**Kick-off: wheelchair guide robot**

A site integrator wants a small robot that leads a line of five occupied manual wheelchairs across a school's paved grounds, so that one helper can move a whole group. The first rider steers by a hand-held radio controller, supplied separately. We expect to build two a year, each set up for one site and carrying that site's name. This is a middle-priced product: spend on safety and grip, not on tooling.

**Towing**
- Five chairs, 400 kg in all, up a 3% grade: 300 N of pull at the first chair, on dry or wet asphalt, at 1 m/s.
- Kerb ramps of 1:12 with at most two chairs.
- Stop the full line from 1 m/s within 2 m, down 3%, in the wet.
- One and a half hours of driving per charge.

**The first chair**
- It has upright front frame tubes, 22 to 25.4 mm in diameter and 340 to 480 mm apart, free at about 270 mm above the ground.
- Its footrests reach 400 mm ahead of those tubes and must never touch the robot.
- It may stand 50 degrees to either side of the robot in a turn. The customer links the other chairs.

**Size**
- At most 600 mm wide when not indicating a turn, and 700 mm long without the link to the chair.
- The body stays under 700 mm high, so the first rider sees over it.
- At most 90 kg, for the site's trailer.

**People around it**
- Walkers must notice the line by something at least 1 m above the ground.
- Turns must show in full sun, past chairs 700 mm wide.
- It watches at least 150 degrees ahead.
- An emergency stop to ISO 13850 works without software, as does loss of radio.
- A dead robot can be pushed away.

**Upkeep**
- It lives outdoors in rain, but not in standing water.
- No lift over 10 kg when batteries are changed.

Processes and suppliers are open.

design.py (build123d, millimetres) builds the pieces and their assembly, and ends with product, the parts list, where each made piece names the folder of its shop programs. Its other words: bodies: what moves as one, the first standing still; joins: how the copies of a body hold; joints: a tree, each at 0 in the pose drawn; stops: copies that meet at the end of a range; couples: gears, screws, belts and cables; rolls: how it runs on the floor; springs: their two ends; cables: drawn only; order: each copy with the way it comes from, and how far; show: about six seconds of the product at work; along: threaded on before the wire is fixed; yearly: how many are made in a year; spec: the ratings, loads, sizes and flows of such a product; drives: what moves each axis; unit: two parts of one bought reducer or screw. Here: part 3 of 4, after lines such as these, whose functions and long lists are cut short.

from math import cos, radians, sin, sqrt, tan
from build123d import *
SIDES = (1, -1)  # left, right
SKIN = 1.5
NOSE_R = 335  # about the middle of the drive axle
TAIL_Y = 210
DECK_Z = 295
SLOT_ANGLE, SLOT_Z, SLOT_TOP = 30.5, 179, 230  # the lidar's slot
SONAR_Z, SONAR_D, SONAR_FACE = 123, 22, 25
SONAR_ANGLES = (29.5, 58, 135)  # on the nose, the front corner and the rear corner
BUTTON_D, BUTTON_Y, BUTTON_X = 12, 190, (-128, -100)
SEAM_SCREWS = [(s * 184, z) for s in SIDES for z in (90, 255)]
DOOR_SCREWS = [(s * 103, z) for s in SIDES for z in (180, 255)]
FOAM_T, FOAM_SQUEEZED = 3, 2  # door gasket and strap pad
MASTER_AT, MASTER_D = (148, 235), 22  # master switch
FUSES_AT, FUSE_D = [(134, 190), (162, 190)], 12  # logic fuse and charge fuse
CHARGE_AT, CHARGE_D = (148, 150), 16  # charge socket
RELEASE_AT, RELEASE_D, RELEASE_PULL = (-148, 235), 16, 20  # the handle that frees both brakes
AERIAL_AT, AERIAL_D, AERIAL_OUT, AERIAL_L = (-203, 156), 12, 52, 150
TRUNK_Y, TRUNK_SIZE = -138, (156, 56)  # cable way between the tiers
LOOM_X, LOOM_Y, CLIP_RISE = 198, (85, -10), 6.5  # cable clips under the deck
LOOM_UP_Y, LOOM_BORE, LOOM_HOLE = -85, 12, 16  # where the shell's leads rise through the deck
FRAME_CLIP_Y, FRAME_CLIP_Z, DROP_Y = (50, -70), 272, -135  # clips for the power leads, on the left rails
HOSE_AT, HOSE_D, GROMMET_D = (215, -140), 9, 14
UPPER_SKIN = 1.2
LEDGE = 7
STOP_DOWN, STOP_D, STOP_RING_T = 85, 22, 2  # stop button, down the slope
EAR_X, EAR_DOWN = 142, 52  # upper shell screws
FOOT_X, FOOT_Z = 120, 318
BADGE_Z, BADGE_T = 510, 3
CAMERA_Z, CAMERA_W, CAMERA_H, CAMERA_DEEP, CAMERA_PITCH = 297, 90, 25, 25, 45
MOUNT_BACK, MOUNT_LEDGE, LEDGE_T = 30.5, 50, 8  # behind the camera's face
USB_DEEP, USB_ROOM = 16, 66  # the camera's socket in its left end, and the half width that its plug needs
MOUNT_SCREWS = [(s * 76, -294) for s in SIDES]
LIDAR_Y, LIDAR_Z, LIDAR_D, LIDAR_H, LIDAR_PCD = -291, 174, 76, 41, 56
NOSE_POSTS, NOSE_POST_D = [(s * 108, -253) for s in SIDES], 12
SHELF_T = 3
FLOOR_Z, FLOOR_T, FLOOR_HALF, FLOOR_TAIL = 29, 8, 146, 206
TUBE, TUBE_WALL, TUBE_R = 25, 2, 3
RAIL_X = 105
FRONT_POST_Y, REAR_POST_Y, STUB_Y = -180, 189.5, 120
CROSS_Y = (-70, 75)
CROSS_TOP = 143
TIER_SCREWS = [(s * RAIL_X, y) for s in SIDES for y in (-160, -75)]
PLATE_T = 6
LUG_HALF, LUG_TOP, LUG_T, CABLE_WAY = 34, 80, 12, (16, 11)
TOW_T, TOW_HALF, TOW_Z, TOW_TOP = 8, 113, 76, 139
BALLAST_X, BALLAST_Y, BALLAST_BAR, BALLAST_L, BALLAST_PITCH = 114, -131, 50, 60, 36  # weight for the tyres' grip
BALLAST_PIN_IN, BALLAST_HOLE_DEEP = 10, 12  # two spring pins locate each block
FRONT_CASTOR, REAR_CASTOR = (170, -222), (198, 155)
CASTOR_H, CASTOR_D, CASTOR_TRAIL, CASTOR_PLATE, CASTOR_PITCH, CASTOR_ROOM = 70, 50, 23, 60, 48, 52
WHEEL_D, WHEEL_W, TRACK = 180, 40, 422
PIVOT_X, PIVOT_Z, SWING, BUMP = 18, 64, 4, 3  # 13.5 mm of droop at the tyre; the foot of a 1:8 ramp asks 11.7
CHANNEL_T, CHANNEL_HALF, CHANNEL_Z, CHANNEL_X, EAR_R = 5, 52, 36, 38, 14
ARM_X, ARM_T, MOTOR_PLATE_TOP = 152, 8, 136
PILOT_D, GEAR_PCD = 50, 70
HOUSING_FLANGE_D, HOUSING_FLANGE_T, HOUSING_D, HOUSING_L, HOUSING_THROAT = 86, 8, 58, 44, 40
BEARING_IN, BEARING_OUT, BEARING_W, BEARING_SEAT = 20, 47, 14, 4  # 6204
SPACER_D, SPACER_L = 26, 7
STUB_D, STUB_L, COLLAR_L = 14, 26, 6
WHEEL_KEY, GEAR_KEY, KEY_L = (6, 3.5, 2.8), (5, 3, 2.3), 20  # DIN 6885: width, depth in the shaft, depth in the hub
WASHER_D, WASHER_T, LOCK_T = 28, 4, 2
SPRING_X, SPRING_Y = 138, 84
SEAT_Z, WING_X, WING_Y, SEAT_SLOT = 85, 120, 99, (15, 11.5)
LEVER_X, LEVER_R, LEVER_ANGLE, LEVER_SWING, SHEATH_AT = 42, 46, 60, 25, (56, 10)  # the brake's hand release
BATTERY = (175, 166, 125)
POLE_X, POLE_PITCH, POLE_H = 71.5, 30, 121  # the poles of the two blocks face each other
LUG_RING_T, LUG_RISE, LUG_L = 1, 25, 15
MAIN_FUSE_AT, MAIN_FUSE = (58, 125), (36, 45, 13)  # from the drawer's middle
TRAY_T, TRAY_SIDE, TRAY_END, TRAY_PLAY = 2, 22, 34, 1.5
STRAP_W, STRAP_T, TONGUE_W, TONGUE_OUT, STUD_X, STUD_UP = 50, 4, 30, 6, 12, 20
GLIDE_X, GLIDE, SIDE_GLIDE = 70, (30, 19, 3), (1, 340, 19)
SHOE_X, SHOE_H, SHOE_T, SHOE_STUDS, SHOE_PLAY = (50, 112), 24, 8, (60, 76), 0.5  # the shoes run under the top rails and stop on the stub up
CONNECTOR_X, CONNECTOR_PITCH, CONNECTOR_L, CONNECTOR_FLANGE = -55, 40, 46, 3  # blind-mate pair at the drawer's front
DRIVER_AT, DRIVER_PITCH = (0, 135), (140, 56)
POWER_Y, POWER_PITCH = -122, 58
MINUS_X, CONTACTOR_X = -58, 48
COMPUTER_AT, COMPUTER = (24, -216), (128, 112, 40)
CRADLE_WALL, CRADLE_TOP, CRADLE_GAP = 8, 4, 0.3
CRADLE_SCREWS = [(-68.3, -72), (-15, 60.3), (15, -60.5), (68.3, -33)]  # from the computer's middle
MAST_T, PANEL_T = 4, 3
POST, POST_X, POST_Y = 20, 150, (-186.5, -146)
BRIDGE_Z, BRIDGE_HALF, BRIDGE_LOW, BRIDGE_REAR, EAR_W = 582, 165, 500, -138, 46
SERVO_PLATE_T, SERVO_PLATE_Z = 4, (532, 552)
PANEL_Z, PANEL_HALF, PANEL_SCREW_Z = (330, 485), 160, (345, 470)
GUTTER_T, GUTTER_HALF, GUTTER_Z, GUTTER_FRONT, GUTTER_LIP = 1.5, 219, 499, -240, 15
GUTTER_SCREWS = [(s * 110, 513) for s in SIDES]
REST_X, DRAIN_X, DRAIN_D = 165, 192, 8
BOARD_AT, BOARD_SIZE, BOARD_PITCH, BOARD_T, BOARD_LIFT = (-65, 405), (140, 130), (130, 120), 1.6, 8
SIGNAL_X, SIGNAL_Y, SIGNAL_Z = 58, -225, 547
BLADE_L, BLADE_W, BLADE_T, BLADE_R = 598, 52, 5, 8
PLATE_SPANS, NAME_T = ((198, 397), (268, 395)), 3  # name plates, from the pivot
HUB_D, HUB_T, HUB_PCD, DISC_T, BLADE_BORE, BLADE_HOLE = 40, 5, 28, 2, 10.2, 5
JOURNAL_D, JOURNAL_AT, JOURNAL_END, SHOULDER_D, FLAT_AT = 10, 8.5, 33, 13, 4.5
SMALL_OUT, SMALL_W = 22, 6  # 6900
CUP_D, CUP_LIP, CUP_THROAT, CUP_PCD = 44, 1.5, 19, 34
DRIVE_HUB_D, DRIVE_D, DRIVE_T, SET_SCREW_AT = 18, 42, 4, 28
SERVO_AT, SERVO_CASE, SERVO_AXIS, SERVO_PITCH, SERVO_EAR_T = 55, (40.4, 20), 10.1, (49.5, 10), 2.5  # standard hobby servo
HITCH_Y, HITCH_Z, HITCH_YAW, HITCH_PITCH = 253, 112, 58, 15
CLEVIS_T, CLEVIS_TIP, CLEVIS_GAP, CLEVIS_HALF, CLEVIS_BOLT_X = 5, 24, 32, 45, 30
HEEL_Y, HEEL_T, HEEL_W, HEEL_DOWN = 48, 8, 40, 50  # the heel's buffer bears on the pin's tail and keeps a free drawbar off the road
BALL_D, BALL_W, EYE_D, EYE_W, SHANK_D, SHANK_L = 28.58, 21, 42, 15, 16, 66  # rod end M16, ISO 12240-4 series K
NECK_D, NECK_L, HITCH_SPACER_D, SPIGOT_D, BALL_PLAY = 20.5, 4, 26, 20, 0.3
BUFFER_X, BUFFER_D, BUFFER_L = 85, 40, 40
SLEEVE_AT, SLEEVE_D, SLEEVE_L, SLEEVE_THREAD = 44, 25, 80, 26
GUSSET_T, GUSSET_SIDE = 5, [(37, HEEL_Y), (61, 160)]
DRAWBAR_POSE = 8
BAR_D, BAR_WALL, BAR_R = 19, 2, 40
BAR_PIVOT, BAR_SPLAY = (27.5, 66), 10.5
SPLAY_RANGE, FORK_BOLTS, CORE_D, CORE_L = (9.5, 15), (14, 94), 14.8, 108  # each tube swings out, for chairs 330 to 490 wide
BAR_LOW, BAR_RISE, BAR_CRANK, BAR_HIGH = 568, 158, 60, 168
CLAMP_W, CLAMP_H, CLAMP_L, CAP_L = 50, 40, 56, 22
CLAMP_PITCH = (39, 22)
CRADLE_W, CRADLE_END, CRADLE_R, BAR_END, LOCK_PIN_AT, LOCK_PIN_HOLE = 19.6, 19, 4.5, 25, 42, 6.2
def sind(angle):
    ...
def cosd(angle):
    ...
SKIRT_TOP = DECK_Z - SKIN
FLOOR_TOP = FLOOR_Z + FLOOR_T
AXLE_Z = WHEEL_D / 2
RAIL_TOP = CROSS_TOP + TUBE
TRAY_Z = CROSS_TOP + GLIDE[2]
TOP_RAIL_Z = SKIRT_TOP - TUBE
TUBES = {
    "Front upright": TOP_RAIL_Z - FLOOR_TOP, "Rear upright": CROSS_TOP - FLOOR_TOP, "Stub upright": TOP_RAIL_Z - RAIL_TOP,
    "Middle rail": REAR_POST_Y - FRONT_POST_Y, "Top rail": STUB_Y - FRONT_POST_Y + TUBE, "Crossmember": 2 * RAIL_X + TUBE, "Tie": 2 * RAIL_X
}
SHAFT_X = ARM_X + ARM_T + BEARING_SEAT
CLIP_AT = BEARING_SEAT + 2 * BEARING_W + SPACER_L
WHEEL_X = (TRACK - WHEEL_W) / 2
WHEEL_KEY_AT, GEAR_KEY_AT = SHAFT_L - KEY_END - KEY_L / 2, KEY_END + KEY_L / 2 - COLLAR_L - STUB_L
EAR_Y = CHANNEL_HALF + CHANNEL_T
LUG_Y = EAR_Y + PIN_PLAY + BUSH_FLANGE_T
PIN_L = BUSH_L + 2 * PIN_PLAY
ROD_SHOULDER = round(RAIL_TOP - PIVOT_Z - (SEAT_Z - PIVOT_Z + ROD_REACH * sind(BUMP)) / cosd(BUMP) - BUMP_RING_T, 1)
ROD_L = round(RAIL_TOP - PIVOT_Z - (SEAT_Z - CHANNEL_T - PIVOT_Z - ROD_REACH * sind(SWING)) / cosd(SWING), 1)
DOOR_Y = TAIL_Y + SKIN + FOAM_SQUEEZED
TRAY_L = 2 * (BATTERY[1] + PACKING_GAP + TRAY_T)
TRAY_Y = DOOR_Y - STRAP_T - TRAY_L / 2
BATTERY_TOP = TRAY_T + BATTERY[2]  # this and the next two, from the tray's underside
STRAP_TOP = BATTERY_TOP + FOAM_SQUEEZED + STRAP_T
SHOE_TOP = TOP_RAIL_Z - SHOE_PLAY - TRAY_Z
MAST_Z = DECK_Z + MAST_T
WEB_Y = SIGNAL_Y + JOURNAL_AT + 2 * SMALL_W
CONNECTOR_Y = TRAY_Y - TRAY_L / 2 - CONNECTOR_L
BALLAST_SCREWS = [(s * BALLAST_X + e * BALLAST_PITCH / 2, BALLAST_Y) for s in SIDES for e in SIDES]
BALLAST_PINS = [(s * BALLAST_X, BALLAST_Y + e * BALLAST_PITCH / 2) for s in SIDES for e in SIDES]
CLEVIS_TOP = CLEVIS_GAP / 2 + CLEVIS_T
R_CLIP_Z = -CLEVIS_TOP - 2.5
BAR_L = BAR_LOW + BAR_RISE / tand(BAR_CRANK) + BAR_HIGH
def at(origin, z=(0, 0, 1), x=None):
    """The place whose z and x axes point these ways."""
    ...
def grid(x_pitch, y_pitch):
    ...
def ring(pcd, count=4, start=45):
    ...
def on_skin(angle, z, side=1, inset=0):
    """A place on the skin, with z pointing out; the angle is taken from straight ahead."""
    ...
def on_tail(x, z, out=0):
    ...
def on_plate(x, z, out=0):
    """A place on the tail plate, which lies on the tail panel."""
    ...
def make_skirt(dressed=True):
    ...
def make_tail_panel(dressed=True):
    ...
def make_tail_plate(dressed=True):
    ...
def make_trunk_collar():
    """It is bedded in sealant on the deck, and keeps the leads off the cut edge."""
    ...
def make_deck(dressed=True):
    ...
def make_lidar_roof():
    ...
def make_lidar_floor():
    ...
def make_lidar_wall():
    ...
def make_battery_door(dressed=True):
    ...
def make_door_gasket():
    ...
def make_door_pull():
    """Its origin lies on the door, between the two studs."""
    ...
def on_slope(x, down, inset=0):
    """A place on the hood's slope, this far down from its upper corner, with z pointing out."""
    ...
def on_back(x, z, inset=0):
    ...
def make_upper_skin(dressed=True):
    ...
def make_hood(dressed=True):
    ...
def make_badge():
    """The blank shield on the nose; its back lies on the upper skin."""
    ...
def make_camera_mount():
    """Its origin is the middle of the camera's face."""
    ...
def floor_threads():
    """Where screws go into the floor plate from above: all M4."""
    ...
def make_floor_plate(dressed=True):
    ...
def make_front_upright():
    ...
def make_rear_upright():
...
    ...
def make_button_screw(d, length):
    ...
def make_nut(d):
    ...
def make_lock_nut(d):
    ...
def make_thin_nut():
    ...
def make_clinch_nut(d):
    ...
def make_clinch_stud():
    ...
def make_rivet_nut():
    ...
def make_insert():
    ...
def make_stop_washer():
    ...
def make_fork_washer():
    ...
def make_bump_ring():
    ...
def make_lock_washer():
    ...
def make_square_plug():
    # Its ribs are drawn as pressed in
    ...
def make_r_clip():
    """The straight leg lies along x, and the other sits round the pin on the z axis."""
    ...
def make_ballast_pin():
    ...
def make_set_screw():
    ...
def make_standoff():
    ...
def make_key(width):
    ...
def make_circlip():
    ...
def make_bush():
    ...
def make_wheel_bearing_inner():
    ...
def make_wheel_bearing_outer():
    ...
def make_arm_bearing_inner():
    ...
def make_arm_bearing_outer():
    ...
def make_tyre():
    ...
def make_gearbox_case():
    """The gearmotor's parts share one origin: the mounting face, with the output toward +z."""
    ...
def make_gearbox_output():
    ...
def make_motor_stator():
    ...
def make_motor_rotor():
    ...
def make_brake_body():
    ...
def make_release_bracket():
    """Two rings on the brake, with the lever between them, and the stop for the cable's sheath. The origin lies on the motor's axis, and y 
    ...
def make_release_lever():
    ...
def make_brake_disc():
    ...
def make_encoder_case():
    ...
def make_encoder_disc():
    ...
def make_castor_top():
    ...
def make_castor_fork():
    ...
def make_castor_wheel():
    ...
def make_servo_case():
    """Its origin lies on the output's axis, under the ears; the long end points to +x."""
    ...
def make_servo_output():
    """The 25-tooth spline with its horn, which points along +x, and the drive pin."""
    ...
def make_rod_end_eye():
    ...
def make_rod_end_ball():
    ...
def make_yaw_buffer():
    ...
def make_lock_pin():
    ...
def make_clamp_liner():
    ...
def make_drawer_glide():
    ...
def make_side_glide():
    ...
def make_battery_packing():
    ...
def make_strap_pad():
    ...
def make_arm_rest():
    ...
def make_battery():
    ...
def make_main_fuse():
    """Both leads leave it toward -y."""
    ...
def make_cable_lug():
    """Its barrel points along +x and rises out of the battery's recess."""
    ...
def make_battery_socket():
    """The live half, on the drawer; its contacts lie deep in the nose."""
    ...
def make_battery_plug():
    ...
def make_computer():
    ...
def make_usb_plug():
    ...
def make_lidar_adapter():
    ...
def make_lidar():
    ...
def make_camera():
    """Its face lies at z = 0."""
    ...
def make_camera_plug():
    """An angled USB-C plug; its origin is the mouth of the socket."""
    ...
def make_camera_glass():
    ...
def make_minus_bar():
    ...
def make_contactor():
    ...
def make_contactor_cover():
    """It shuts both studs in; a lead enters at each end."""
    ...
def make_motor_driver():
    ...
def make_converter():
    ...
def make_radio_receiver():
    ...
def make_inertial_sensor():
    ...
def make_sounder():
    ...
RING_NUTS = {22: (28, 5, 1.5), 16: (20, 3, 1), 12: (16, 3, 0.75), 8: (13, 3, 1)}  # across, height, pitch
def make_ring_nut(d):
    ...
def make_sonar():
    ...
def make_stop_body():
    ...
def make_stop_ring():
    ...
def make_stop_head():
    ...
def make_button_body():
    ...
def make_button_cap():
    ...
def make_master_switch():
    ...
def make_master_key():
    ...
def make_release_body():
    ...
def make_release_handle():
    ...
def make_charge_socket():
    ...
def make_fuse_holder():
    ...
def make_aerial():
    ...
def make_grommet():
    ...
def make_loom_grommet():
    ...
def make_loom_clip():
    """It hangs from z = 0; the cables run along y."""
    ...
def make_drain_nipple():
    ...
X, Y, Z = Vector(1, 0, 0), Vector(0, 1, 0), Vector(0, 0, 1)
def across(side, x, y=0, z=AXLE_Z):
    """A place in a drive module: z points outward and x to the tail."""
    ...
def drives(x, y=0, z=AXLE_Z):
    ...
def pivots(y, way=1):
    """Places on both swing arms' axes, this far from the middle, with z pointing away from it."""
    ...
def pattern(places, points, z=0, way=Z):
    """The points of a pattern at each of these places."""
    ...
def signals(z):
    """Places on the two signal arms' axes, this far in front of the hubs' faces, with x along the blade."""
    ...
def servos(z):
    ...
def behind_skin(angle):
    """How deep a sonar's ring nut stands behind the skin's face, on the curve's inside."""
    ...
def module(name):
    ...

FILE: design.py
TUBE_ENDS = [  # the frame's open ends, and their places
    *[(f"Top rail-{k}", at((s * RAIL_X, y + e * TUBE / 2, TOP_RAIL_Z + TUBE / 2), e * Y, Z)) for k, s in enumerate(SIDES, 1) for e, y in zip(SIDES, (STUB_Y, FRONT_POST_Y))],
    *[(f"Crossmember-{k}", at((s * (RAIL_X + TUBE / 2), y, CROSS_TOP - TUBE / 2), s * X, Z)) for k, y in enumerate(CROSS_Y, 1) for s in SIDES],
    *[(f"Middle rail-{k}", at((s * RAIL_X, REAR_POST_Y + TUBE / 2, CROSS_TOP + TUBE / 2), Y, Z)) for k, s in enumerate(SIDES, 1)],
]
CASTOR_NAMES = ["front left", "front right", "rear left", "rear right"]
CASTORS = [at((s * x, y, CASTOR_H), Z, -Y) for x, y in (FRONT_CASTOR, REAR_CASTOR) for s in SIDES]
CASTOR_AXLES = [p * at((-CASTOR_TRAIL, 0, CASTOR_D / 2 - CASTOR_H), Y) for p in CASTORS]
SONARS = [(a, s) for a in SONAR_ANGLES for s in SIDES]
RODS = [Pos(s * SPRING_X, e * SPRING_Y, RAIL_TOP) for s in SIDES for e in SIDES]
LEVERS = [at((s * LEVER_X, 0, AXLE_Z), X, Y) for s in SIDES]
RELEASE = on_plate(*RELEASE_AT)
RAIL_OUT = RAIL_X + TUBE / 2
FRAME_CLIPS = [at((RAIL_OUT, y, FRAME_CLIP_Z), -X, Z) for y in FRAME_CLIP_Y] + [at((RAIL_OUT, DROP_Y, CROSS_TOP + TUBE / 2), -X, Y)]

GLIDES = [(s * GLIDE_X, y) for y in (*CROSS_Y, REAR_POST_Y) for s in SIDES]
DOOR = on_plate(0, 0, FOAM_SQUEEZED)
DOOR_PLACES = [on_plate(x, z, FOAM_SQUEEZED + SKIN) for x, z in DOOR_SCREWS]
KEY_WAY = Location(Plane((0, 0, 0), x_dir=Z, z_dir=X))
COMPUTER_PLACE = Pos(*COMPUTER_AT, FLOOR_TOP)
CAMERA = at((0, -NOSE_R, CAMERA_Z), -Y, X)
TRAY = Pos(0, TRAY_Y, TRAY_Z)
BATTERIES = [TRAY * Location((0, s * BATTERY[1] / 2, TRAY_T), 90 - 90 * s) for s in SIDES]
POLES = [TRAY * Pos(s * POLE_X, e * POLE_PITCH / 2, TRAY_T + POLE_H) for s in SIDES for e in SIDES]
LUGS = [pole * Rot(0, 0, angle) for pole, angle in zip(POLES, (90, 140, -40, -90))]  # the series link, then plus and minus
STUDS = tray_studs()
CONNECTOR = at((CONNECTOR_X, CONNECTOR_Y, TRAY_Z + STUD_UP), Y, -X)
CLEVIS_SCREWS = [on_plate(s * CLEVIS_BOLT_X, HITCH_Z, CLEVIS_T) for s in SIDES]
PANEL = at((0, POST_Y[1] + POST / 2, 0), Y, -X)
BOARD = PANEL * Pos(*BOARD_AT, PANEL_T + BOARD_LIFT)
GUTTER = Pos(0, WEB_Y, GUTTER_Z)
RESTS = [Pos(s * REST_X, SIGNAL_Y - BLADE_T / 2 + 2, GUTTER_Z) for s in SIDES]
DRAIN = Pos(DRAIN_X, (GUTTER_FRONT + WEB_Y) / 2, GUTTER_Z + GUTTER_T)
POSTS = [(s * POST_X, y) for y in POST_Y for s in SIDES]
SHELL_SCREWS = [on_slope(s * EAR_X, EAR_DOWN) for s in SIDES] + [on_back(s * FOOT_X, FOOT_Z) for s in SIDES]
STOP = on_slope(0, STOP_DOWN, -STOP_RING_T)
BUTTONS = [Pos(x, BUTTON_Y, DECK_Z) for x in BUTTON_X]
HITCH = Pos(0, HITCH_Y, HITCH_Z)
DRAWBAR = HITCH * Rot(0, 0, DRAWBAR_POSE)
BARS = [DRAWBAR * Location((s * BAR_PIVOT[0], BAR_PIVOT[1], 0), -s * BAR_SPLAY) * Pos(0, -FORK_BOLTS[0]) for s in SIDES]
FORK_PLACES, FORK_TOP = pattern(BARS, [(0, y) for y in FORK_BOLTS]), BAR_D / 2 + GUSSET_T
HEEL = DRAWBAR * at((0, HEEL_Y, -HEEL_DOWN), -Y, X)
CLAMPS = [p * Pos(0, BAR_L + BAR_END, BAR_RISE) for p in BARS]
BEARINGS = [across(s, SHAFT_X + k * (BEARING_W + SPACER_L)) for s in SIDES for k in (0, 1)]
ARM_BEARINGS = [p * Pos(0, 0, -k * SMALL_W) for p in signals(-JOURNAL_AT - SMALL_W) for k in (0, 1)]

if __name__ == "__main__":
    cap_m3x8, cap_m4x10, cap_m8x20, button_m4x14 = make_cap_screw(3, 8), make_cap_screw(4, 10), make_cap_screw(8, 20), make_button_screw(4, 14)
    button_m4x12, button_m5x10, button_m5x16, button_m6x16 = make_button_screw(4, 12), make_button_screw(5, 10), make_button_screw(5, 16), make_button_screw(6, 16)
    cap_m3x6, button_m5x8, clinch_m4, clinch_m5 = make_cap_screw(3, 6), make_button_screw(5, 8), make_clinch_nut(4), make_clinch_nut(5)

    def each(part, places):
        return [p * part for p in places]

    assembly = Compound(children=[
        Pos(0, 0, FLOOR_Z) * make_floor_plate(),  # Floor plate-1
        *each(make_front_upright(), [at((s * RAIL_X, FRONT_POST_Y, FLOOR_TOP), Z, -Y) for s in SIDES]),  # Front upright
        *each(make_rear_upright(), [at((s * RAIL_X, REAR_POST_Y, FLOOR_TOP), Z, -Y) for s in SIDES]),  # Rear upright
        *each(make_stub_upright(), [at((s * RAIL_X, STUB_Y, RAIL_TOP), Z, -Y) for s in SIDES]),  # Stub upright
        *each(make_middle_rail(), [at((s * RAIL_X, FRONT_POST_Y + TUBE / 2, CROSS_TOP + TUBE / 2), Y, Z) for s in SIDES]),  # Middle rail
        *each(make_top_rail(), [at((s * RAIL_X, FRONT_POST_Y - TUBE / 2, TOP_RAIL_Z + TUBE / 2), Y, Z) for s in SIDES]),  # Top rail
        *each(make_crossmember(), [at((-RAIL_X - TUBE / 2, y, CROSS_TOP - TUBE / 2), X, Z) for y in CROSS_Y]),  # Crossmember
        *each(make_tie(), [at((TUBE / 2 - RAIL_X, y, z - TUBE / 2), X, -Z) for y, z in ((REAR_POST_Y, CROSS_TOP), (FRONT_POST_Y, SKIRT_TOP))]),  # Tie
        *each(make_front_castor_plate(), [at((s * FRONT_CASTOR[0], FRONT_CASTOR[1], CASTOR_H + PLATE_T * (s < 0)), s * Z, s * X) for s in SIDES]),  # Front castor plate
        *each(make_rear_castor_plate(), [at((s * REAR_CASTOR[0], REAR_CASTOR[1], CASTOR_H + PLATE_T * (s < 0)), s * Z, s * X) for s in SIDES]),  # Rear castor plate
        *each(make_pivot_lug(), [at((0, e * (LUG_Y + LUG_T), PIVOT_Z), -e * Y, e * X) for e in SIDES]),  # Pivot lug
        *each(make_spring_bracket(), [at((s * SPRING_X, e * SPRING_Y, RAIL_TOP), Z, s * X) for s in SIDES for e in SIDES]),  # Spring bracket
        on_tail(0, HITCH_Z, -TOW_T) * make_tow_plate(),  # Tow plate-1
        CONNECTOR * Pos(0, 0, -PLATE_T) * make_plug_plate(),  # Plug plate-1
        *each(make_ballast_block(), [at((s * BALLAST_X - BALLAST_L / 2, BALLAST_Y, FLOOR_TOP + BALLAST_BAR / 2), X, -Z) for s in SIDES]),  # Ballast block
        *each(make_ballast_pin(), [Pos(x, y, FLOOR_TOP + BALLAST_PIN_IN) for x, y in BALLAST_PINS]),  # Ballast pin
        *each(button_m6x16, [at((x, y, FLOOR_Z), -Z) for x, y in BALLAST_SCREWS]),  # Ballast screw
        *each(make_rivet_nut(), [Pos(x, y, SKIRT_TOP) for x, y in TIER_SCREWS]),  # Rivet nut
        *each(make_square_plug(), [place for _, place in TUBE_ENDS]),  # Square plug
        *each(make_drawer_glide(), [Pos(x, y, CROSS_TOP) for x, y in GLIDES]),  # Drawer glide
        *each(make_side_glide(), [Pos(s * (RAIL_X - (TUBE + SIDE_GLIDE[0]) / 2), REAR_POST_Y + 10 - SIDE_GLIDE[1] / 2, CROSS_TOP + TUBE_R) for s in SIDES]),  # Side glide

        *each(make_castor_top(), CASTORS),  # Castor top
        *each(make_castor_fork(), CASTORS),  # Castor fork
        *each(make_castor_wheel(), CASTORS),  # Castor wheel
        *each(make_cap_screw(6, 10), pattern(CASTORS, grid(CASTOR_PITCH, CASTOR_PITCH), -2, -Z)),  # Castor screw

        *each(make_bush(), pivots(LUG_Y, -1)),  # Pivot bush
        *each(make_pivot_pin(), pivots(EAR_Y)),  # Pivot pin
        *each(make_end_washer(), pivots(EAR_Y + PIN_L) + drives(WHEEL_X + WHEEL_W)),  # End washer
        *each(make_cap_screw(8, 40), pivots(EAR_Y + PIN_L + WASHER_T)),  # Pivot screw
        *each(make_lock_nut(8), pivots(CHANNEL_HALF, -1)),  # Pivot nut
        *each(make_swing_arm(), [at((s * PIVOT_X, 0, PIVOT_Z), Z, s * X) for s in SIDES]),  # Swing arm
        *each(make_motor_plate(), [at((x, 0, AXLE_Z), X, Y) for x in (ARM_X, -ARM_X - ARM_T)]),  # Motor plate
        *each(make_spring(), [p * Pos(0, 0, SEAT_Z - RAIL_TOP) for p in RODS]),  # Spring
        *each(make_spring_rod(), RODS),  # Spring rod
        *each(make_bump_ring(), pattern(RODS, [(0, 0)], -ROD_SHOULDER)),  # Bump ring
        *each(cap_m8x20, [p * Pos(0, 0, PLATE_T) for p in RODS]),  # Rod screw
        *each(make_stop_washer(), pattern(RODS, [(0, 0)], -ROD_L, -Z)),  # Stop washer
        *each(make_cap_screw(6, 12), pattern(RODS, [(0, 0)], -ROD_L - 1.6, -Z)),  # Stop screw
        *each(make_bearing_housing(), drives(ARM_X + ARM_T)),  # Bearing housing
        *each(make_cap_screw(6, 25), pattern(drives(ARM_X + ARM_T + HOUSING_FLANGE_T), ring(GEAR_PCD))),  # Gearbox screw
        *each(make_wheel_bearing_outer(), BEARINGS),  # Wheel bearing outer ring
        *each(make_wheel_bearing_inner(), BEARINGS),  # Wheel bearing inner ring
        *each(make_shaft_spacer(), [p * Pos(0, 0, BEARING_W) for p in BEARINGS]),  # Shaft spacer
        *each(make_circlip(), drives(ARM_X + ARM_T + CLIP_AT)),  # Circlip
        *each(make_wheel_shaft(), drives(SHAFT_X)),  # Wheel shaft
        *each(make_key(WHEEL_KEY[0]), [p * Pos(BEARING_IN / 2 - WHEEL_KEY[1], 0, WHEEL_KEY_AT) * KEY_WAY for p in drives(SHAFT_X)]),  # Wheel key
        *each(make_key(GEAR_KEY[0]), [p * Pos(STUB_D / 2 - GEAR_KEY[1], 0, GEAR_KEY_AT) * KEY_WAY for p in drives(SHAFT_X)]),  # Gearbox key
        *each(make_wheel_centre(), drives(WHEEL_X)),  # Wheel centre
        *each(make_tyre(), drives(WHEEL_X)),  # Tyre
        *each(make_lock_washer(), drives(WHEEL_X + WHEEL_W + WASHER_T) + CLEVIS_SCREWS),  # Lock washer
        *each(make_button_screw(8, 20), drives(WHEEL_X + WHEEL_W + WASHER_T + LOCK_T)),  # Wheel screw
        *each(make_gearbox_case(), drives(ARM_X)),  # Gearbox case
        *each(make_gearbox_output(), drives(ARM_X)),  # Gearbox output
        *each(make_motor_stator(), drives(ARM_X)),  # Motor stator
        *each(make_motor_rotor(), drives(ARM_X)),  # Motor rotor
        *each(make_brake_body(), drives(ARM_X)),  # Brake body
        *each(make_brake_disc(), drives(ARM_X)),  # Brake disc
        *each(make_release_bracket(), LEVERS),  # Release bracket
        *each(make_release_lever(), LEVERS),  # Release lever
        *each(make_encoder_case(), drives(ARM_X)),  # Encoder case
        *each(make_encoder_disc(), drives(ARM_X)),  # Encoder disc

        Pos(*DRIVER_AT, FLOOR_TOP) * make_motor_driver(),  # Motor driver-1
        CONNECTOR * make_battery_plug(),  # Battery plug-1
        *each(button_m5x8, pattern([CONNECTOR], [(s * CONNECTOR_PITCH / 2, 0) for s in SIDES], CONNECTOR_FLANGE)),  # Plug screw
        Pos(MINUS_X, POWER_Y, FLOOR_TOP) * make_minus_bar(),  # Minus bar-1
        Pos(CONTACTOR_X, POWER_Y, FLOOR_TOP) * make_contactor(),  # Contactor-1
        Pos(CONTACTOR_X, POWER_Y, FLOOR_TOP + 50) * make_contactor_cover(),  # Contactor cover-1
        *each(cap_m4x10, [Pos(x, y, FLOOR_TOP + 3) for x, y in floor_threads()]),  # Floor screw
        COMPUTER_PLACE * make_computer(),  # Computer-1
        COMPUTER_PLACE * make_computer_cradle(),  # Computer cradle-1
        *each(make_insert(), pattern([COMPUTER_PLACE], CRADLE_SCREWS, 0, -Z)),  # Cradle insert
        *each(button_m4x14, pattern([COMPUTER_PLACE], CRADLE_SCREWS, -FLOOR_T, -Z)),  # Cradle screw
        *each(make_usb_plug(), [COMPUTER_PLACE * Pos(-COMPUTER[0] / 2, -42, z) for z in (16, 28)]),  # USB plug
        COMPUTER_PLACE * at((2, -COMPUTER[1] / 2 - CRADLE_GAP - CRADLE_WALL, 27), -Y, (cosd(50), 0, sind(50))) * make_lidar_adapter(),  # Lidar adapter-1
        *each(make_nose_post(), [Pos(x, y, FLOOR_TOP) for x, y in NOSE_POSTS]),  # Nose post
        *each(button_m5x16, [at((x, y, FLOOR_Z), -Z) for x, y in NOSE_POSTS]),  # Nose post screw
        Pos(0, LIDAR_Y, LIDAR_Z - SHELF_T) * make_lidar_shelf(),  # Lidar shelf-1
        *each(make_button_screw(5, 12), [Pos(x, y, LIDAR_Z) for x, y in NOSE_POSTS]),  # Shelf screw
        Pos(0, LIDAR_Y, LIDAR_Z) * make_lidar(),  # Lidar-1
        *each(cap_m3x8, pattern([Pos(0, LIDAR_Y, LIDAR_Z)], ring(LIDAR_PCD), -SHELF_T, -Z)),  # Lidar screw

        Location() * make_skirt(),  # Skirt-1
        Location() * make_tail_panel(),  # Tail panel-1
        Location() * make_tail_plate(),  # Tail plate-1
        *each(button_m5x8, [on_plate(x, z) for x, z in SEAM_SCREWS]),  # Seam screw
        Pos(0, 0, SKIRT_TOP) * make_deck(),  # Deck-1
        Pos(0, 0, SLOT_Z - SKIN) * make_lidar_floor(),  # Lidar floor-1
        Pos(0, 0, SLOT_Z) * make_lidar_wall(),  # Lidar wall-1
        Pos(0, 0, SLOT_TOP) * make_lidar_roof(),  # Lidar roof-1
        *each(make_sonar(), [on_skin(a, SONAR_Z, s) for a, s in SONARS]),  # Sonar
        *each(make_ring_nut(SONAR_D), [on_skin(a, SONAR_Z, s, behind_skin(a)) for a, s in SONARS]),  # Sonar nut
        BUTTONS[0] * make_button_body(),  # Red button body-1
        BUTTONS[0] * make_button_cap(),  # Red button cap-1
        BUTTONS[1] * make_button_body(),  # Green button body-1
        BUTTONS[1] * make_button_cap(),  # Green button cap-1
        Pos(*HOSE_AT, DECK_Z) * make_grommet(),  # Grommet-1
        *each(make_loom_grommet(), [Pos(s * LOOM_X, LOOM_UP_Y, DECK_Z) for s in SIDES]),  # Loom grommet
        Pos(0, TRUNK_Y, DECK_Z) * make_trunk_collar(),  # Trunk collar-1
        on_tail(*AERIAL_AT) * make_aerial(),  # Aerial-1
        *each(make_ring_nut(BUTTON_D), [p * Pos(0, 0, -SKIN) for p in BUTTONS + [on_tail(*AERIAL_AT)] + [on_plate(*p) for p in FUSES_AT]]),  # Ring nut M12
        *each(make_fuse_holder(), [on_plate(*p) for p in FUSES_AT]),  # Fuse holder
        *each(make_loom_clip(), [Pos(s * LOOM_X, y, SKIRT_TOP) for s in SIDES for y in LOOM_Y] + FRAME_CLIPS),  # Loom clip
        on_plate(*MASTER_AT) * make_master_switch(),  # Master switch-1
        on_plate(*MASTER_AT) * make_master_key(),  # Master key-1
        *each(make_ring_nut(MASTER_D), [on_tail(*MASTER_AT), STOP * Pos(0, 0, -STOP_RING_T - UPPER_SKIN)]),  # Ring nut M22
        on_plate(*CHARGE_AT) * make_charge_socket(),  # Charge socket-1
        RELEASE * make_release_body(),  # Release body-1
        RELEASE * make_release_handle(),  # Release handle-1
        *each(make_ring_nut(CHARGE_D), [on_tail(*CHARGE_AT), on_tail(*RELEASE_AT)]),  # Ring nut M16
        Pos(CAMERA.position) * make_camera_mount(),  # Camera mount-1
        CAMERA * make_camera(),  # Camera-1
        CAMERA * make_camera_glass(),  # Camera glass-1
        CAMERA * Pos(CAMERA_W / 2, 0, -USB_DEEP) * make_camera_plug(),  # Camera plug-1
        *each(cap_m3x8, pattern([CAMERA], [(s * CAMERA_PITCH / 2, 0) for s in SIDES], -MOUNT_BACK, -Z)),  # Camera screw
        *each(clinch_m4, [at((x, y, SKIRT_TOP), -Z) for x, y in MOUNT_SCREWS] + [at((x, WEB_Y - GUTTER_T, z), -Y) for x, z in GUTTER_SCREWS]),  # Clinch nut M4
        *each(button_m4x14, [Pos(x, y, DECK_Z + LEDGE_T) for x, y in MOUNT_SCREWS]),  # Mount screw
        *each(clinch_m5, [at((x, TAIL_Y, z), -Y) for x, z in DOOR_SCREWS] + pattern(SHELL_SCREWS, [(0, 0)], -UPPER_SKIN - MAST_T, -Z) + [at((x, TAIL_Y - SKIN, z), -Y) for x, z in SEAM_SCREWS]),  # Clinch nut M5

        TRAY * make_battery_tray(),  # Battery tray-1
        *each(make_battery(), BATTERIES),  # Battery
        TRAY * make_battery_strap(),  # Battery strap-1
        TRAY * Pos(0, 0, STRAP_TOP - STRAP_T - FOAM_T) * make_strap_pad(),  # Strap pad-1
        *each(make_battery_packing(), [TRAY * at((0, e * (TRAY_L / 2 - TRAY_T), STUD_UP), -e * Y, X) for e in SIDES]),  # Battery packing
        *each(make_drawer_shoe(), [TRAY * at((0, -TRAY_L / 2, SHOE_TOP - SHOE_H / 2), -Y, s * X) for s in SIDES]),  # Drawer shoe
        *each(make_clinch_stud(), [TRAY * at((x, e * (TRAY_L / 2 - TRAY_T), z), e * Y) for x, z, e, _ in STUDS]),  # Tray stud
        *each(make_lock_nut(5), [TRAY * at((x, e * (TRAY_L / 2 + grip), z), e * Y) for x, z, e, grip in STUDS]),  # Tray nut
        TRAY * Pos(*MAIN_FUSE_AT, BATTERY_TOP) * make_main_fuse(),  # Main fuse-1
        *each(make_cable_lug(), LUGS),  # Cable lug
        *each(button_m5x8, pattern(POLES, [(0, 0)], LUG_RING_T)),  # Pole screw
        CONNECTOR * at((0, 0, CONNECTOR_L), -Z, X) * make_battery_socket(),  # Battery socket-1
        Pos(0, DOOR_Y + SKIN, TRAY_Z + STUD_UP) * make_door_pull(),  # Door pull-1
        DOOR * make_battery_door(),  # Battery door-1
        DOOR * Pos(0, 0, -FOAM_T) * make_door_gasket(),  # Door gasket-1
        *each(button_m5x10, DOOR_PLACES),  # Door screw

        Location() * make_tier_plate(),  # Tier plate-1
        *each(make_cap_screw(6, 20), [Pos(x, y, MAST_Z) for x, y in TIER_SCREWS]),  # Tier screw
        *each(make_front_post(), [Pos(x, y, MAST_Z) for x, y in POSTS[:2]]),  # Front post
        *each(make_rear_post(), [Pos(x, y, MAST_Z) for x, y in POSTS[2:]]),  # Rear post
        *each(button_m6x16, [at((x, y, DECK_Z), -Z) for x, y in POSTS] + [Pos(x, y, BRIDGE_Z) for x, y in POSTS]),  # Post screw
        Location() * make_arm_bridge(),  # Arm bridge-1
        at((0, POST_Y[0] + POST / 2 + SERVO_PLATE_T, SIGNAL_Z), -Y, X) * make_servo_plate(),  # Servo plate-1
        PANEL * make_electronics_plate(),  # Electronics plate-1
        *each(button_m5x16, [at((s * POST_X, y + POST / 2 + t, z), Y) for y, t, zs in zip(POST_Y, (SERVO_PLATE_T, PANEL_T), (SERVO_PLATE_Z, PANEL_SCREW_Z)) for s in SIDES for z in zs]),  # Plate screw
        *each(make_standoff(), pattern([PANEL], board_screws(), PANEL_T)),  # Standoff
        BOARD * make_controller_board(),  # Controller board-1
        *each(cap_m3x6, pattern([BOARD], grid(*BOARD_PITCH), BOARD_T)),  # Board screw
        module("Computer converter") * make_converter(),  # Computer converter-1
        module("Servo converter") * make_converter(),  # Servo converter-1
        module("Radio receiver") * make_radio_receiver(),  # Radio receiver-1
        module("Sounder") * make_sounder(),  # Sounder-1
        module("Inertial sensor") * make_inertial_sensor(),  # Inertial sensor-1
        *each(cap_m3x6, pattern([PANEL], module_screws(), PANEL_T + 3)),  # Module screw
        GUTTER * make_gutter(),  # Gutter-1
        *each(make_button_screw(4, 8), [at((x, WEB_Y + MAST_T, z), Y) for x, z in GUTTER_SCREWS]),  # Gutter screw
        *each(make_arm_rest(), [p * Pos(0, 0, GUTTER_T) for p in RESTS]),  # Arm rest
        *each(make_nut(4), pattern(RESTS, [(0, 0)], 0, -Z)),  # Rest nut
        DRAIN * make_drain_nipple(),  # Drain nipple-1
        DRAIN * Pos(0, 0, -GUTTER_T) * make_ring_nut(DRAIN_D),  # Ring nut M8-1

        *each(make_bearing_cup(), servos(SIGNAL_Y - WEB_Y)),  # Bearing cup
        *each(button_m4x12, pattern(servos(SIGNAL_Y - WEB_Y - MAST_T), ring(CUP_PCD), 0, -Z)),  # Cup screw
        *each(make_arm_bearing_outer(), ARM_BEARINGS),  # Arm bearing outer ring
        *each(make_arm_bearing_inner(), ARM_BEARINGS),  # Arm bearing inner ring
        *each(make_arm_hub(), signals(0)),  # Arm hub
        *each(make_drive_disc(), signals(0)),  # Drive disc
        *each(make_blade(), signals(0)),  # Blade
        *each(make_clamp_disc(), signals(BLADE_T)),  # Clamp disc
        *each(button_m4x12, pattern(signals(BLADE_T + DISC_T), ring(HUB_PCD))),  # Blade screw
        signals(BLADE_T)[0] * Pos(PLATE_SPANS[0][0], 0) * make_long_name_plate(),  # Long name plate-1
        signals(BLADE_T)[1] * Pos(PLATE_SPANS[1][0], 0) * make_short_name_plate(),  # Short name plate-1

        *each(make_servo_case(), servos(-SERVO_AT)),  # Servo case
        *each(make_servo_output(), [p * Rot(0, 0, -90 * s) for s, p in zip(SIDES, signals(-SERVO_AT))]),  # Servo output
        *each(make_set_screw(), pattern(signals(-SET_SCREW_AT), [(-FLAT_AT - 4, 0)], 0, -X)),  # Set screw
        *each(make_cap_screw(4, 8), [at((x, SIGNAL_Y + SERVO_AT, SIGNAL_Z + z), Y) for x, z in servo_screws()]),  # Servo screw

        Location() * make_upper_skin(),  # Upper skin-1
        Location() * make_hood(),  # Hood-1
        at((0, LEDGE - NOSE_R, BADGE_Z), -Y, X) * make_badge(),  # Badge-1
        *each(button_m5x10, SHELL_SCREWS),  # Shell screw
        on_slope(0, STOP_DOWN) * make_stop_ring(),  # Stop ring-1
        STOP * make_stop_body(),  # Stop button body-1
        STOP * make_stop_head(),  # Stop button head-1

        on_plate(0, HITCH_Z) * make_clevis_back(),  # Clevis back-1
        *each(make_clevis_cheek(), [HITCH * at(s * Z * CLEVIS_TOP, -s * Z, -s * X) for s in SIDES]),  # Clevis cheek
        *each(cap_m8x20, pattern(CLEVIS_SCREWS, [(0, 0)], LOCK_T)),  # Clevis screw
        *each(make_yaw_buffer(), [on_plate(s * BUFFER_X, HITCH_Z) for s in SIDES]),  # Yaw buffer
        *each(make_hitch_spacer(), [HITCH * at(s * Z * (BALL_W / 2 + BALL_PLAY), s * Z) for s in SIDES]),  # Hitch spacer
        HITCH * make_hitch_pin(),  # Hitch pin-1
        HITCH * at((0, 0, R_CLIP_Z), Z, -X) * make_r_clip(),  # Hitch clip-1
        HITCH * make_rod_end_ball(),  # Rod end ball-1
        DRAWBAR * make_rod_end_eye(),  # Rod end eye-1
        DRAWBAR * at((0, SLEEVE_AT, 0), -Y) * make_thin_nut(),  # Jam nut-1
        DRAWBAR * at((0, SLEEVE_AT, 0), Y, X) * make_drawbar_sleeve(),  # Drawbar sleeve-1
        DRAWBAR * Pos(0, 0, -FORK_TOP) * make_drawbar_gusset(),  # Drawbar gusset-1
        HEEL * Pos(0, 0, -HEEL_T) * make_drawbar_heel(),  # Drawbar heel-1
        HEEL * make_yaw_buffer(),  # Heel buffer-1
        DRAWBAR * Pos(0, 0, BAR_D / 2) * make_fork_plate(),  # Fork plate-1
        *each(make_drawbar_tube(), BARS),  # Drawbar tube
        *each(make_tube_core(), [p * at((0, 0, 0), Y, Z) for p in BARS]),  # Tube core
        *each(make_fork_washer(), [p * at(s * Z * FORK_TOP, s * Z) for s in SIDES for p in FORK_PLACES]),  # Fork washer
        *each(make_cap_screw(6, 40), pattern(FORK_PLACES, [(0, 0)], FORK_TOP + 1.6)),  # Fork screw
        *each(make_lock_nut(6), pattern(FORK_PLACES, [(0, 0)], -FORK_TOP - 1.6, -Z)),  # Fork nut
        *each(make_clamp_body(), CLAMPS),  # Clamp body
        *each(make_clamp_cap(), CLAMPS),  # Clamp cap
        *each(make_clamp_liner(), CLAMPS),  # Clamp liner
        *each(make_cap_screw(5, 40), [p * at((x, CAP_L, z), Y) for p in CLAMPS for x, z in grid(*CLAMP_PITCH)]),  # Clamp screw
        *each(make_lock_pin(), [p * at((s * CLAMP_W / 2, -LOCK_PIN_AT, 0), s * X, Z) for s, p in zip(SIDES, CLAMPS)]),  # Lock pin
    ])


# ---------------------------------------------------------------- product

def made(name, material, finish, **more):
    return {name: {"folder": name.lower().replace(" ", "_"), "material": material, "finish": finish, **more}}


def bought(name, kind, material=None, finish=None, grams=None, *threads, **more):
    facts = {"material": material, "finish": finish, "grams": grams, "threads": list(threads), **more}
    return {name: {"bought": kind, **{key: value for key, value in facts.items() if value}}}


def thread(d, pitch, start, end, male=False):
    return {"male": male, "d": d, "pitch": pitch, "from": list(start), "to": list(end)}


def barrel(d, length):
    """The thread behind a panel part's flange."""
    return thread(d, RING_NUTS[d][2], (0, 0, 0), (0, 0, -length), True)


def ring_nut(name, d):
    return bought(name, f"panel ring nut M{d} x {RING_NUTS[d][2]}", "brass", "nickel", d / 5, thread(d, RING_NUTS[d][2], (0, 0, 0), (0, 0, -RING_NUTS[d][1])))


def n(name, *numbers):
    """Copies of a piece by number."""
    return [f"{name}-{k}" for k in numbers]


def upto(name, count):
    return n(name, *range(1, count + 1))


def share(name, k, count):
    """The k-th set of so many copies."""
    return n(name, *range((k - 1) * count + 1, k * count + 1))


def of(k, *names):
    return [f"{name}-{k}" for name in names]


def point(place, x=0, y=0, z=0):
    return [round(v, 2) for v in (place * Pos(x, y, z)).position]


def way(place, x=0, y=0, z=1):
    return [round(v, 5) for v in (place * Pos(x, y, z)).position - place.position]


def put(copies, direction=Z, travel=60):
    return {"put": [copies] if isinstance(copies, str) else copies, "from": list(direction), "travel": travel}


def first(*copies):
    return {"put": list(copies)}


def group(name, *steps):
    return {"group": name, "steps": list(steps)}


STEEL, STAINLESS, BAR_ALUMINIUM, SHEET_ALUMINIUM = "mild steel S235", "stainless steel 304", "aluminium 6061-T6", "aluminium 5052-H32"
BRUSHED, FRAME_PAINT = "brushed stainless steel", "#b9bbbd paint"
GEARMOTOR = "planetary gearbox motor 25:1, brushless 24 V 220 W 3000 rpm with three Hall sensors, spring brake 1 N m 9 W with release lever and switch, encoder 200 ppr"
CASTOR = "swivel castor, top plate 60 x 60, 50 x 20 rubber, 40 kg"
SERVO = "hobby servo standard 65 g, digital, 270 deg, 3.2 N m, 6 V, with aluminium horn and 4 mm drive pin"
ROD_END = "rod end M16, male, right-hand, bore 16, heat-treated 42CrMo4, tilts 15 deg"
DEPTH_CAMERA = "stereo depth camera 90 x 25 x 25, USB 5 V 3 W"
STOP_BUTTON = "unibody emergency stop switch 22 mm, 40 mm mushroom, twist release, 2 NC 24 V 3 A"
MASTER = "battery master switch 22 mm, 24 V 100 A"
CONTACTOR = "DC contactor 80 A, coil 24 V 5 W, with terminal cover"
HAND_CONTROL = "twist-lock pull handle M16, 20 mm travel, with two Bowden cables"
PUSH_BUTTON = "domed push button M12, momentary, 24 V 2 A"
FRAME_PIECES = ["Floor plate", *TUBES, "Front castor plate", "Rear castor plate", "Pivot lug", "Spring bracket", "Tow plate", "Plug plate"]
# Screws with neither lock nut nor lock washer have a dry locking patch. Clinch nuts and studs are the hardened kind for stainless sheet.
SCREWS = {
    "ISO4762 M3x6": ["Board screw", "Module screw"], "ISO4762 M3x8": ["Lidar screw", "Camera screw"],
    "ISO4762 M4x8": ["Servo screw"], "ISO4762 M4x10": ["Floor screw"], "ISO4762 M5x40": ["Clamp screw"],
    "ISO4762 M6x10": ["Castor screw"], "ISO4762 M6x12": ["Stop screw"], "ISO4762 M6x20": ["Tier screw"], "ISO4762 M6x25": ["Gearbox screw"], "ISO4762 M6x40": ["Fork screw"],
    "ISO4762 M8x20": ["Rod screw", "Clevis screw"], "ISO4762 M8x40": ["Pivot screw"],
    "ISO7380 M4x8": ["Gutter screw"], "ISO7380 M4x12": ["Cup screw", "Blade screw"], "ISO7380 M4x14": ["Cradle screw", "Mount screw"],
    "ISO7380 M5x8": ["Seam screw", "Plug screw", "Pole screw"], "ISO7380 M5x10": ["Shell screw", "Door screw"], "ISO7380 M5x12": ["Shelf screw"], "ISO7380 M5x16": ["Nose post screw", "Plate screw"],
    "ISO7380 M6x16": ["Post screw", "Ballast screw"], "ISO7380 M8x20": ["Wheel screw"], "ISO4026 M4x4": ["Set screw"],
    "ISO4032 M4": ["Rest nut"], "ISO4035 M16": ["Jam nut"], "ISO7040 M5": ["Tray nut"], "ISO7040 M6": ["Fork nut"], "ISO7040 M8": ["Pivot nut"], "ISO7089 M6": ["Fork washer"],
    "CLINCH M4": ["Clinch nut M4"], "CLINCH M5": ["Clinch nut M5"], "STUD M5x20": ["Tray stud"], "INSERT M4x6": ["Cradle insert"],
    "BEARING 6204": ["Wheel bearing outer ring", "Wheel bearing inner ring"], "BEARING 6900": ["Arm bearing outer ring", "Arm bearing inner ring"],
}

PIECES = [
    *[made(name, STEEL, FRAME_PAINT) for name in FRAME_PIECES],
    *[made(name, STAINLESS, BRUSHED) for name in ("Skirt", "Tail panel", "Tail plate", "Deck", "Lidar floor", "Lidar wall", "Lidar roof", "Upper skin", "Hood", "Battery door", "Door pull",
                                                  "Battery tray", "Drawbar tube", "Drawbar gusset", "Fork plate", "Drawbar heel", "Drawbar sleeve", "Hitch spacer", "Hitch pin")],
    *[made(name, STEEL, "zinc steel") for name in ("Swing arm", "Motor plate", "End washer", "Clevis back", "Clevis cheek")],
    *[made(name, "steel C45", "zinc steel") for name in ("Pivot pin", "Spring rod", "Wheel shaft", "Shaft spacer")],
    *[made(name, BAR_ALUMINIUM, "aluminium") for name in ("Bearing housing", "Nose post", "Front post", "Rear post", "Bearing cup", "Arm hub", "Drive disc", "Tube core")],
    *[made(name, BAR_ALUMINIUM, "black anodised aluminium") for name in ("Wheel centre", "Clamp body", "Clamp cap")],
    *[made(name, SHEET_ALUMINIUM, "aluminium") for name in ("Lidar shelf", "Tier plate", "Arm bridge", "Servo plate", "Electronics plate", "Gutter", "Clamp disc", "Battery strap")],
    made("Spring", "spring steel", "zinc steel"),
    made("Blade", "PC", "#e3d0e6 plastic"),  # bends aside under a knock, and does not splinter
    made("Long name plate", "PETG", "#b848c4 plastic"),
    made("Short name plate", "PETG", "#e9ebe8 plastic"),
    made("Badge", "PETG", "#e9ebe8 plastic"),
    made("Camera mount", "PETG", "#b9e63c plastic"),
    made("Computer cradle", "PETG", "#dcd22a plastic"),
    made("Trunk collar", "PETG", "black plastic"),
    made("Drawer shoe", "acetal (POM)", "white plastic"),
    made("Door gasket", "foam", "black rubber"),
    made("Controller board", "FR4", "green"),
    made("Ballast block", STEEL, "zinc steel"),
    *[bought(name, size) for size, names in SCREWS.items() for name in names],
    bought("Rivet nut", "blind rivet nut M6, reduced head, sheet 0.5-3, steel", "zinc steel", "zinc steel", 4.3, thread(6, 1, (0, 0, -7.5), (0, 0, -14))),
    bought("Stop washer", "large washer ISO 7093 M6, 6.4 x 18 x 1.6", "zinc steel", "zinc steel", 2.8),
    bought("Lock washer", "wedge lock washer pair M8, 8.4 x 13.5 x 2", "zinc steel", "zinc steel", 1.5),
    bought("Ballast pin", "slotted spring pin ISO 8752 4 x 16, heavy duty, 11.24 kN", "spring steel", "oiled spring steel", 0.9),
    bought("Square plug", "ribbed end plug for 25 x 25 x 2 tube", "LDPE", "black plastic", 2.6),
    bought("Bump ring", "rubber stop ring 10 x 18 x 6", "rubber NR", "black rubber", 1.3),
    bought("Hitch clip", "R-clip 3.2 x 60 for a 16 mm pin, stainless", "stainless spring steel 301", "stainless steel", 8, flexible=True),
    bought("Standoff", "male-female hexagon standoff M3 x 8 + 6, 5.5 across flats, brass", "brass", "brass", 1.5, thread(3, 0.5, (0, 0, 0), (0, 0, -6), True), thread(3, 0.5, (0, 0, BOARD_LIFT), (0, 0, 2))),
    bought("Wheel key", "parallel key DIN6885 A 6 x 6 x 20, steel C45", "steel C45", "steel", 5.3),
    bought("Gearbox key", "parallel key DIN6885 A 5 x 5 x 20, steel C45", "steel C45", "steel", 3.7),
    bought("Circlip", "bore circlip DIN 472 47 x 1.75, groove 49.5 x 1.85", "spring steel", "blackened steel", 7.5, flexible=True),
    bought("Pivot bush", "flanged sintered bush 16 x 22 x 16, flange 28 x 3", "sintered bronze", "bronze", 24),
    bought("Tyre", "bond-on solid rubber outdoor drive tyre 180 x 40, bore 140, grooved wet-grip tread, silica-filled, 65 Shore A, 120 kg", "rubber NR", "#e0841c rubber", 480),
    bought("Gearbox case", GEARMOTOR, "steel", "#3a3c40 paint", 1000, *[thread(6, 1, (x, y, 0), (x, y, -12)) for x, y in ring(GEAR_PCD)]),
    bought("Gearbox output", GEARMOTOR, "steel", "steel", 280),
    bought("Motor stator", GEARMOTOR, "aluminium", "black paint", 750),
    bought("Motor rotor", GEARMOTOR, "steel", "steel", 380),
    bought("Brake body", GEARMOTOR, "steel", "zinc steel", 305),
    bought("Brake disc", GEARMOTOR, "steel", "dark grey", 25),
    bought("Release bracket", GEARMOTOR, "steel", "zinc steel", 45),
    bought("Release lever", GEARMOTOR, "steel", "zinc steel", 20),
    bought("Release body", HAND_CONTROL, "zinc steel", "zinc steel", 45, barrel(RELEASE_D, 12)),
    bought("Release handle", HAND_CONTROL, "PA6", "yellow plastic", 30),
    bought("Encoder case", GEARMOTOR, "PA6", "black plastic", 20),
    bought("Encoder disc", GEARMOTOR, "steel", "steel", 6),
    bought("Castor top", CASTOR, "zinc steel", "zinc steel", 86),
    bought("Castor fork", CASTOR, "zinc steel", "zinc steel", 93),
    bought("Castor wheel", CASTOR, "rubber", "#3c3430 rubber", 33),
    bought("Servo case", SERVO, "PA6-GF30", "black plastic", 64),
    bought("Servo output", SERVO, "aluminium", "aluminium", 5),
    bought("Rod end eye", ROD_END, "alloy steel 42CrMo4", "zinc steel", 132, thread(16, 2, (0, SHANK_L, 0), (0, SHANK_L - 40, 0), True)),
    bought("Rod end ball", ROD_END, "bearing steel", "chrome", 53),
    *[bought(name, "rubber buffer 40 x 40, one stud M8 x 10", "rubber NR", "black rubber", 78, thread(8, 1.25, (0, 0, 0), (0, 0, -10), True)) for name in ("Yaw buffer", "Heel buffer")],
    bought("Lock pin", "ball lock pin 6 x 50, T handle, stainless, 16 kN double shear", STAINLESS, "stainless steel", 20),
    bought("Clamp liner", "slit rubber clamp liner for tubes of 22 to 25.4 mm, 26.4 x 40", "rubber EPDM", "black rubber", 8),
    bought("Arm rest", "rubber buffer 15 x 20, one stud M4", "rubber NR", "black rubber", 7, thread(4, 0.7, (0, 0, 0), (0, 0, -8), True)),
    bought("Battery", "sealed lead-acid battery 12 V 26 Ah, 175 x 166 x 125", "ABS", "#2b2d30 plastic", 8200,
           *[thread(5, 0.8, (*pole, POLE_H), (*pole, POLE_H - 9)) for s in SIDES for pole in [(s * POLE_X, (POLE_PITCH - BATTERY[1]) / 2)]]),
    bought("Main fuse", "flat in-line holder with MAXI blade fuse 50 A 32 V, on 6 mm2 leads", "PVC", "black plastic", 30),
    bought("Cable lug", "crimp ring lug M5, angled, 6 mm2", "copper", "yellow plastic", 2),
    bought("Battery socket", "blind-mate drawer connector, socket half, two poles 24 V 50 A, floats 3 mm", "PA6", "red plastic", 30),
    bought("Battery plug", "blind-mate drawer connector, plug half, two poles 24 V 50 A, floats 3 mm", "PA6", "red plastic", 30),
    bought("Minus bar", "covered bus bar 100 A, four studs", "PA6", "black plastic", 70),
    bought("Fuse holder", "sealed panel fuse holder M12 with fuse 10 A 32 V", "PA6", "black plastic", 9, barrel(FUSE_D, 10)),
    bought("Contactor", CONTACTOR, "PA6-GF30", "#4a4c50 plastic", 300),
    bought("Contactor cover", CONTACTOR, "PA6", "black plastic", 5),
    bought("Motor driver", "two-channel brushless motor driver 24 V, 2 x 15 A, 30 A peak, with Hall and encoder inputs, separate logic supply, enable and precharge inputs", "aluminium", "black anodised aluminium", 450),
    bought("Computer", "mini computer 19 V 25 W, 128 x 112 x 40", "aluminium", "#38363a paint", 650),
    bought("USB plug", "USB 3 type A plug, moulded on its cable", "PVC", "#24467c plastic", 8),
    bought("Lidar adapter", "USB serial adapter of the lidar, 5 V", "PC", "#4f86a8 plastic", 10),
    bought("Lidar", "scanning lidar 76 x 41, 5 V 2 W", "PC", "black plastic", 190, *[thread(3, 0.5, (x, y, 0), (x, y, 7)) for x, y in ring(LIDAR_PCD)]),
    bought("Camera", DEPTH_CAMERA, "aluminium", "aluminium", 68, *[thread(3, 0.5, (s * CAMERA_PITCH / 2, 0, -CAMERA_DEEP), (s * CAMERA_PITCH / 2, 0, 3.5 - CAMERA_DEEP)) for s in SIDES]),
    bought("Camera glass", DEPTH_CAMERA, "PC", "black plastic", 4),
    bought("Camera plug", "angled USB 3 type C plug, moulded on its cable", "PVC", "#24467c plastic", 3),
    bought("Sonar", "sealed ultrasonic range sensor M22, 5 V 30 mA", "ABS", "black plastic", 14, barrel(SONAR_D, 16)),
    *[bought(f"{colour} button body", f"{PUSH_BUTTON}, {colour.lower()}", "PA6", "chrome", 5, barrel(BUTTON_D, 12)) for colour in ("Red", "Green")],
    bought("Red button cap", f"{PUSH_BUTTON}, red", "PC", "red plastic", 1),
    bought("Green button cap", f"{PUSH_BUTTON}, green", "PC", "#2fbf94 plastic", 1),
    bought("Aerial", "elbow whip aerial 2.4 GHz on a bulkhead socket M12", "ABS", "black plastic", 45, barrel(AERIAL_D, 12)),
    bought("Master switch", MASTER, "PA6", "black plastic", 70, barrel(MASTER_D, 14)),
    bought("Master key", MASTER, "PA6", "red plastic", 10),
    bought("Charge socket", "charging socket M16, front mounted, 2 female contacts, 30 V 10 A", "zinc", "nickel", 12, barrel(CHARGE_D, 10)),
    bought("Stop button body", STOP_BUTTON, "PA6", "yellow plastic", 42, barrel(STOP_D, 13)),
    bought("Stop button head", STOP_BUTTON, "PA6", "red plastic", 14),
    bought("Stop ring", "backing disc 60 x 2 for a 22 mm stop button", "aluminium", "yellow paint", 13),
    bought("Loom grommet", "open rubber grommet, bore 12, for a 16 mm hole in 1.5 mm sheet", "rubber EPDM", "black rubber", 1),
    bought("Loom clip", "self-adhesive cable clip, opening 34 x 9", "PA6", "black plastic", 4),
    bought("Drawer glide", "self-adhesive nylon glide 30 x 19 x 3", "PA6", "white plastic", 2),
    bought("Side glide", "self-adhesive nylon glide strip 19 x 1, cut to length", "PA6", "white plastic", 7),
    bought("Battery packing", "self-adhesive foam strip 25 x 6, cut to length", "foam", "black rubber", 4),
    bought("Strap pad", "self-adhesive foam strip 40 x 3, cut to length", "foam", "black rubber", 5),
    bought("Grommet", "open rubber grommet, bore 9.5, for a 14 mm hole in 1.5 mm sheet", "rubber EPDM", "black rubber", 1),
    bought("Drain nipple", "barbed bulkhead hose nipple M8 for 6 mm hose, bedded in silicone", "brass", "brass", 5, barrel(DRAIN_D, 8)),
    bought("Computer converter", "potted DC converter 24 V to 19 V, 4 A", "aluminium", "aluminium", 110),
    bought("Servo converter", "potted DC converter 24 V to 6 V, 8 A", "aluminium", "aluminium", 110),
    bought("Radio receiver", "radio receiver 2.4 GHz, 24 V 1 W, with two-pole stop relay 3 A", "ABS", "#30343c plastic", 50),
    bought("Sounder", "piezo sounder 24 V 20 mA, 95 dB", "ABS", "black plastic", 12),
    bought("Inertial sensor", "inertial sensor module, I2C, 5 V 10 mA", "aluminium", "#b03028 paint", 15),
    ring_nut("Sonar nut", SONAR_D), ring_nut("Ring nut M22", 22), ring_nut("Ring nut M16", 16), ring_nut("Ring nut M12", 12), ring_nut("Ring nut M8", 8),
]

BOTH = list(zip((1, 2), SIDES, ("left", "right")))
BODIES, JOINS, JOINTS, ORDER = {"chassis": ["Floor plate-1"]}, [], [], []

# The frame: MIG fillets in a jig
for k, s, _ in BOTH:
    front, rear, stub, middle, top, lug = of(k, "Front upright", "Rear upright", "Stub upright", "Middle rail", "Top rail", "Pivot lug")
    JOINS += [[a, b, "weld"] for a, b in (
        (front, "Floor plate-1"), (rear, "Floor plate-1"), (lug, "Floor plate-1"), (middle, front), (middle, rear), (stub, middle), (top, front), (top, stub),
        ("Crossmember-1", middle), ("Crossmember-2", middle), ("Tie-1", rear), ("Tie-2", top), ("Tow plate-1", rear),
        (f"Front castor plate-{k}", front), (f"Rear castor plate-{k}", rear), *[(bracket, middle) for bracket in share("Spring bracket", k, 2)])]
    JOINS += [[nut, top, "crimp"] for nut in share("Rivet nut", k, 2)]
JOINS += [["Plug plate-1", "Front upright-2", "weld"]]
ORDER += [
    first("Floor plate-1"), put(upto("Front upright", 2) + upto("Rear upright", 2)),
    *[put(of(k, "Front castor plate", "Rear castor plate"), s * X) for k, s, _ in BOTH],
    put(upto("Pivot lug", 2)), put("Tie-1"), put("Tow plate-1", Y), put("Plug plate-1", X), put(upto("Middle rail", 2), Z, 130), put(upto("Crossmember", 2), X, 260),
    put(upto("Spring bracket", 4) + upto("Stub upright", 2), Z, 110), put(upto("Top rail", 2)), put("Tie-2"), put(upto("Rivet nut", 4)),
]
for k, (tube_copy, place) in enumerate(TUBE_ENDS, 1):
    JOINS += [[f"Square plug-{k}", tube_copy, "press"]]
    ORDER += [put(f"Square plug-{k}", way(place), 15)]
for k, place in enumerate(pivots(LUG_Y, -1), 1):
    JOINS += [[f"Pivot bush-{k}", f"Pivot lug-{2 - k % 2}", "press"]]
    ORDER += [put(f"Pivot bush-{k}", way(place), 20)]
JOINS += [[glide, bearer, "glue"] for k, bearer in enumerate(upto("Crossmember", 2) + ["Tie-1"], 1) for glide in share("Drawer glide", k, 2)]
JOINS += [[*of(k, "Side glide", "Middle rail"), "glue"] for k in (1, 2)]
JOINS += [[f"Loom clip-{k}", rail, "glue"] for k, rail in enumerate(of(1, "Top rail", "Top rail", "Middle rail"), 5)]
ORDER += [put(upto("Drawer glide", 6), Z, 10), *[put(f"Side glide-{k}", Z, 30) for k in (1, 2)], put(n("Loom clip", 5, 6, 7), X, 10)]

# Ballast
for k, _, side in BOTH:
    block, pins = f"Ballast block-{k}", share("Ballast pin", k, 2)
    JOINS += [[pin, block, "press"] for pin in pins]
    ORDER += [group(f"{side} ballast", first(block), put(pins, -Z, 20)), put(f"@{side} ballast", Z, 20), put(share("Ballast screw", k, 2), -Z, 20)]

# Castors
for k, (name, swivel, axle) in enumerate(zip(CASTOR_NAMES, CASTORS, CASTOR_AXLES), 1):
    BODIES |= {f"{name} fork": of(k, "Castor fork"), f"{name} castor": of(k, "Castor wheel")}
    JOINTS += [{"name": f"{name} swivel", "type": "hinge", "on": "chassis", "moves": f"{name} fork", "at": point(swivel), "axis": [0, 0, 1]},
               {"name": f"{name} castor", "type": "hinge", "on": f"{name} fork", "moves": f"{name} castor", "at": point(axle), "axis": [1, 0, 0]}]
    ORDER += [put(of(k, "Castor top", "Castor fork", "Castor wheel"), -Z, 80), put(share("Castor screw", k, 4), -Z, 70)]
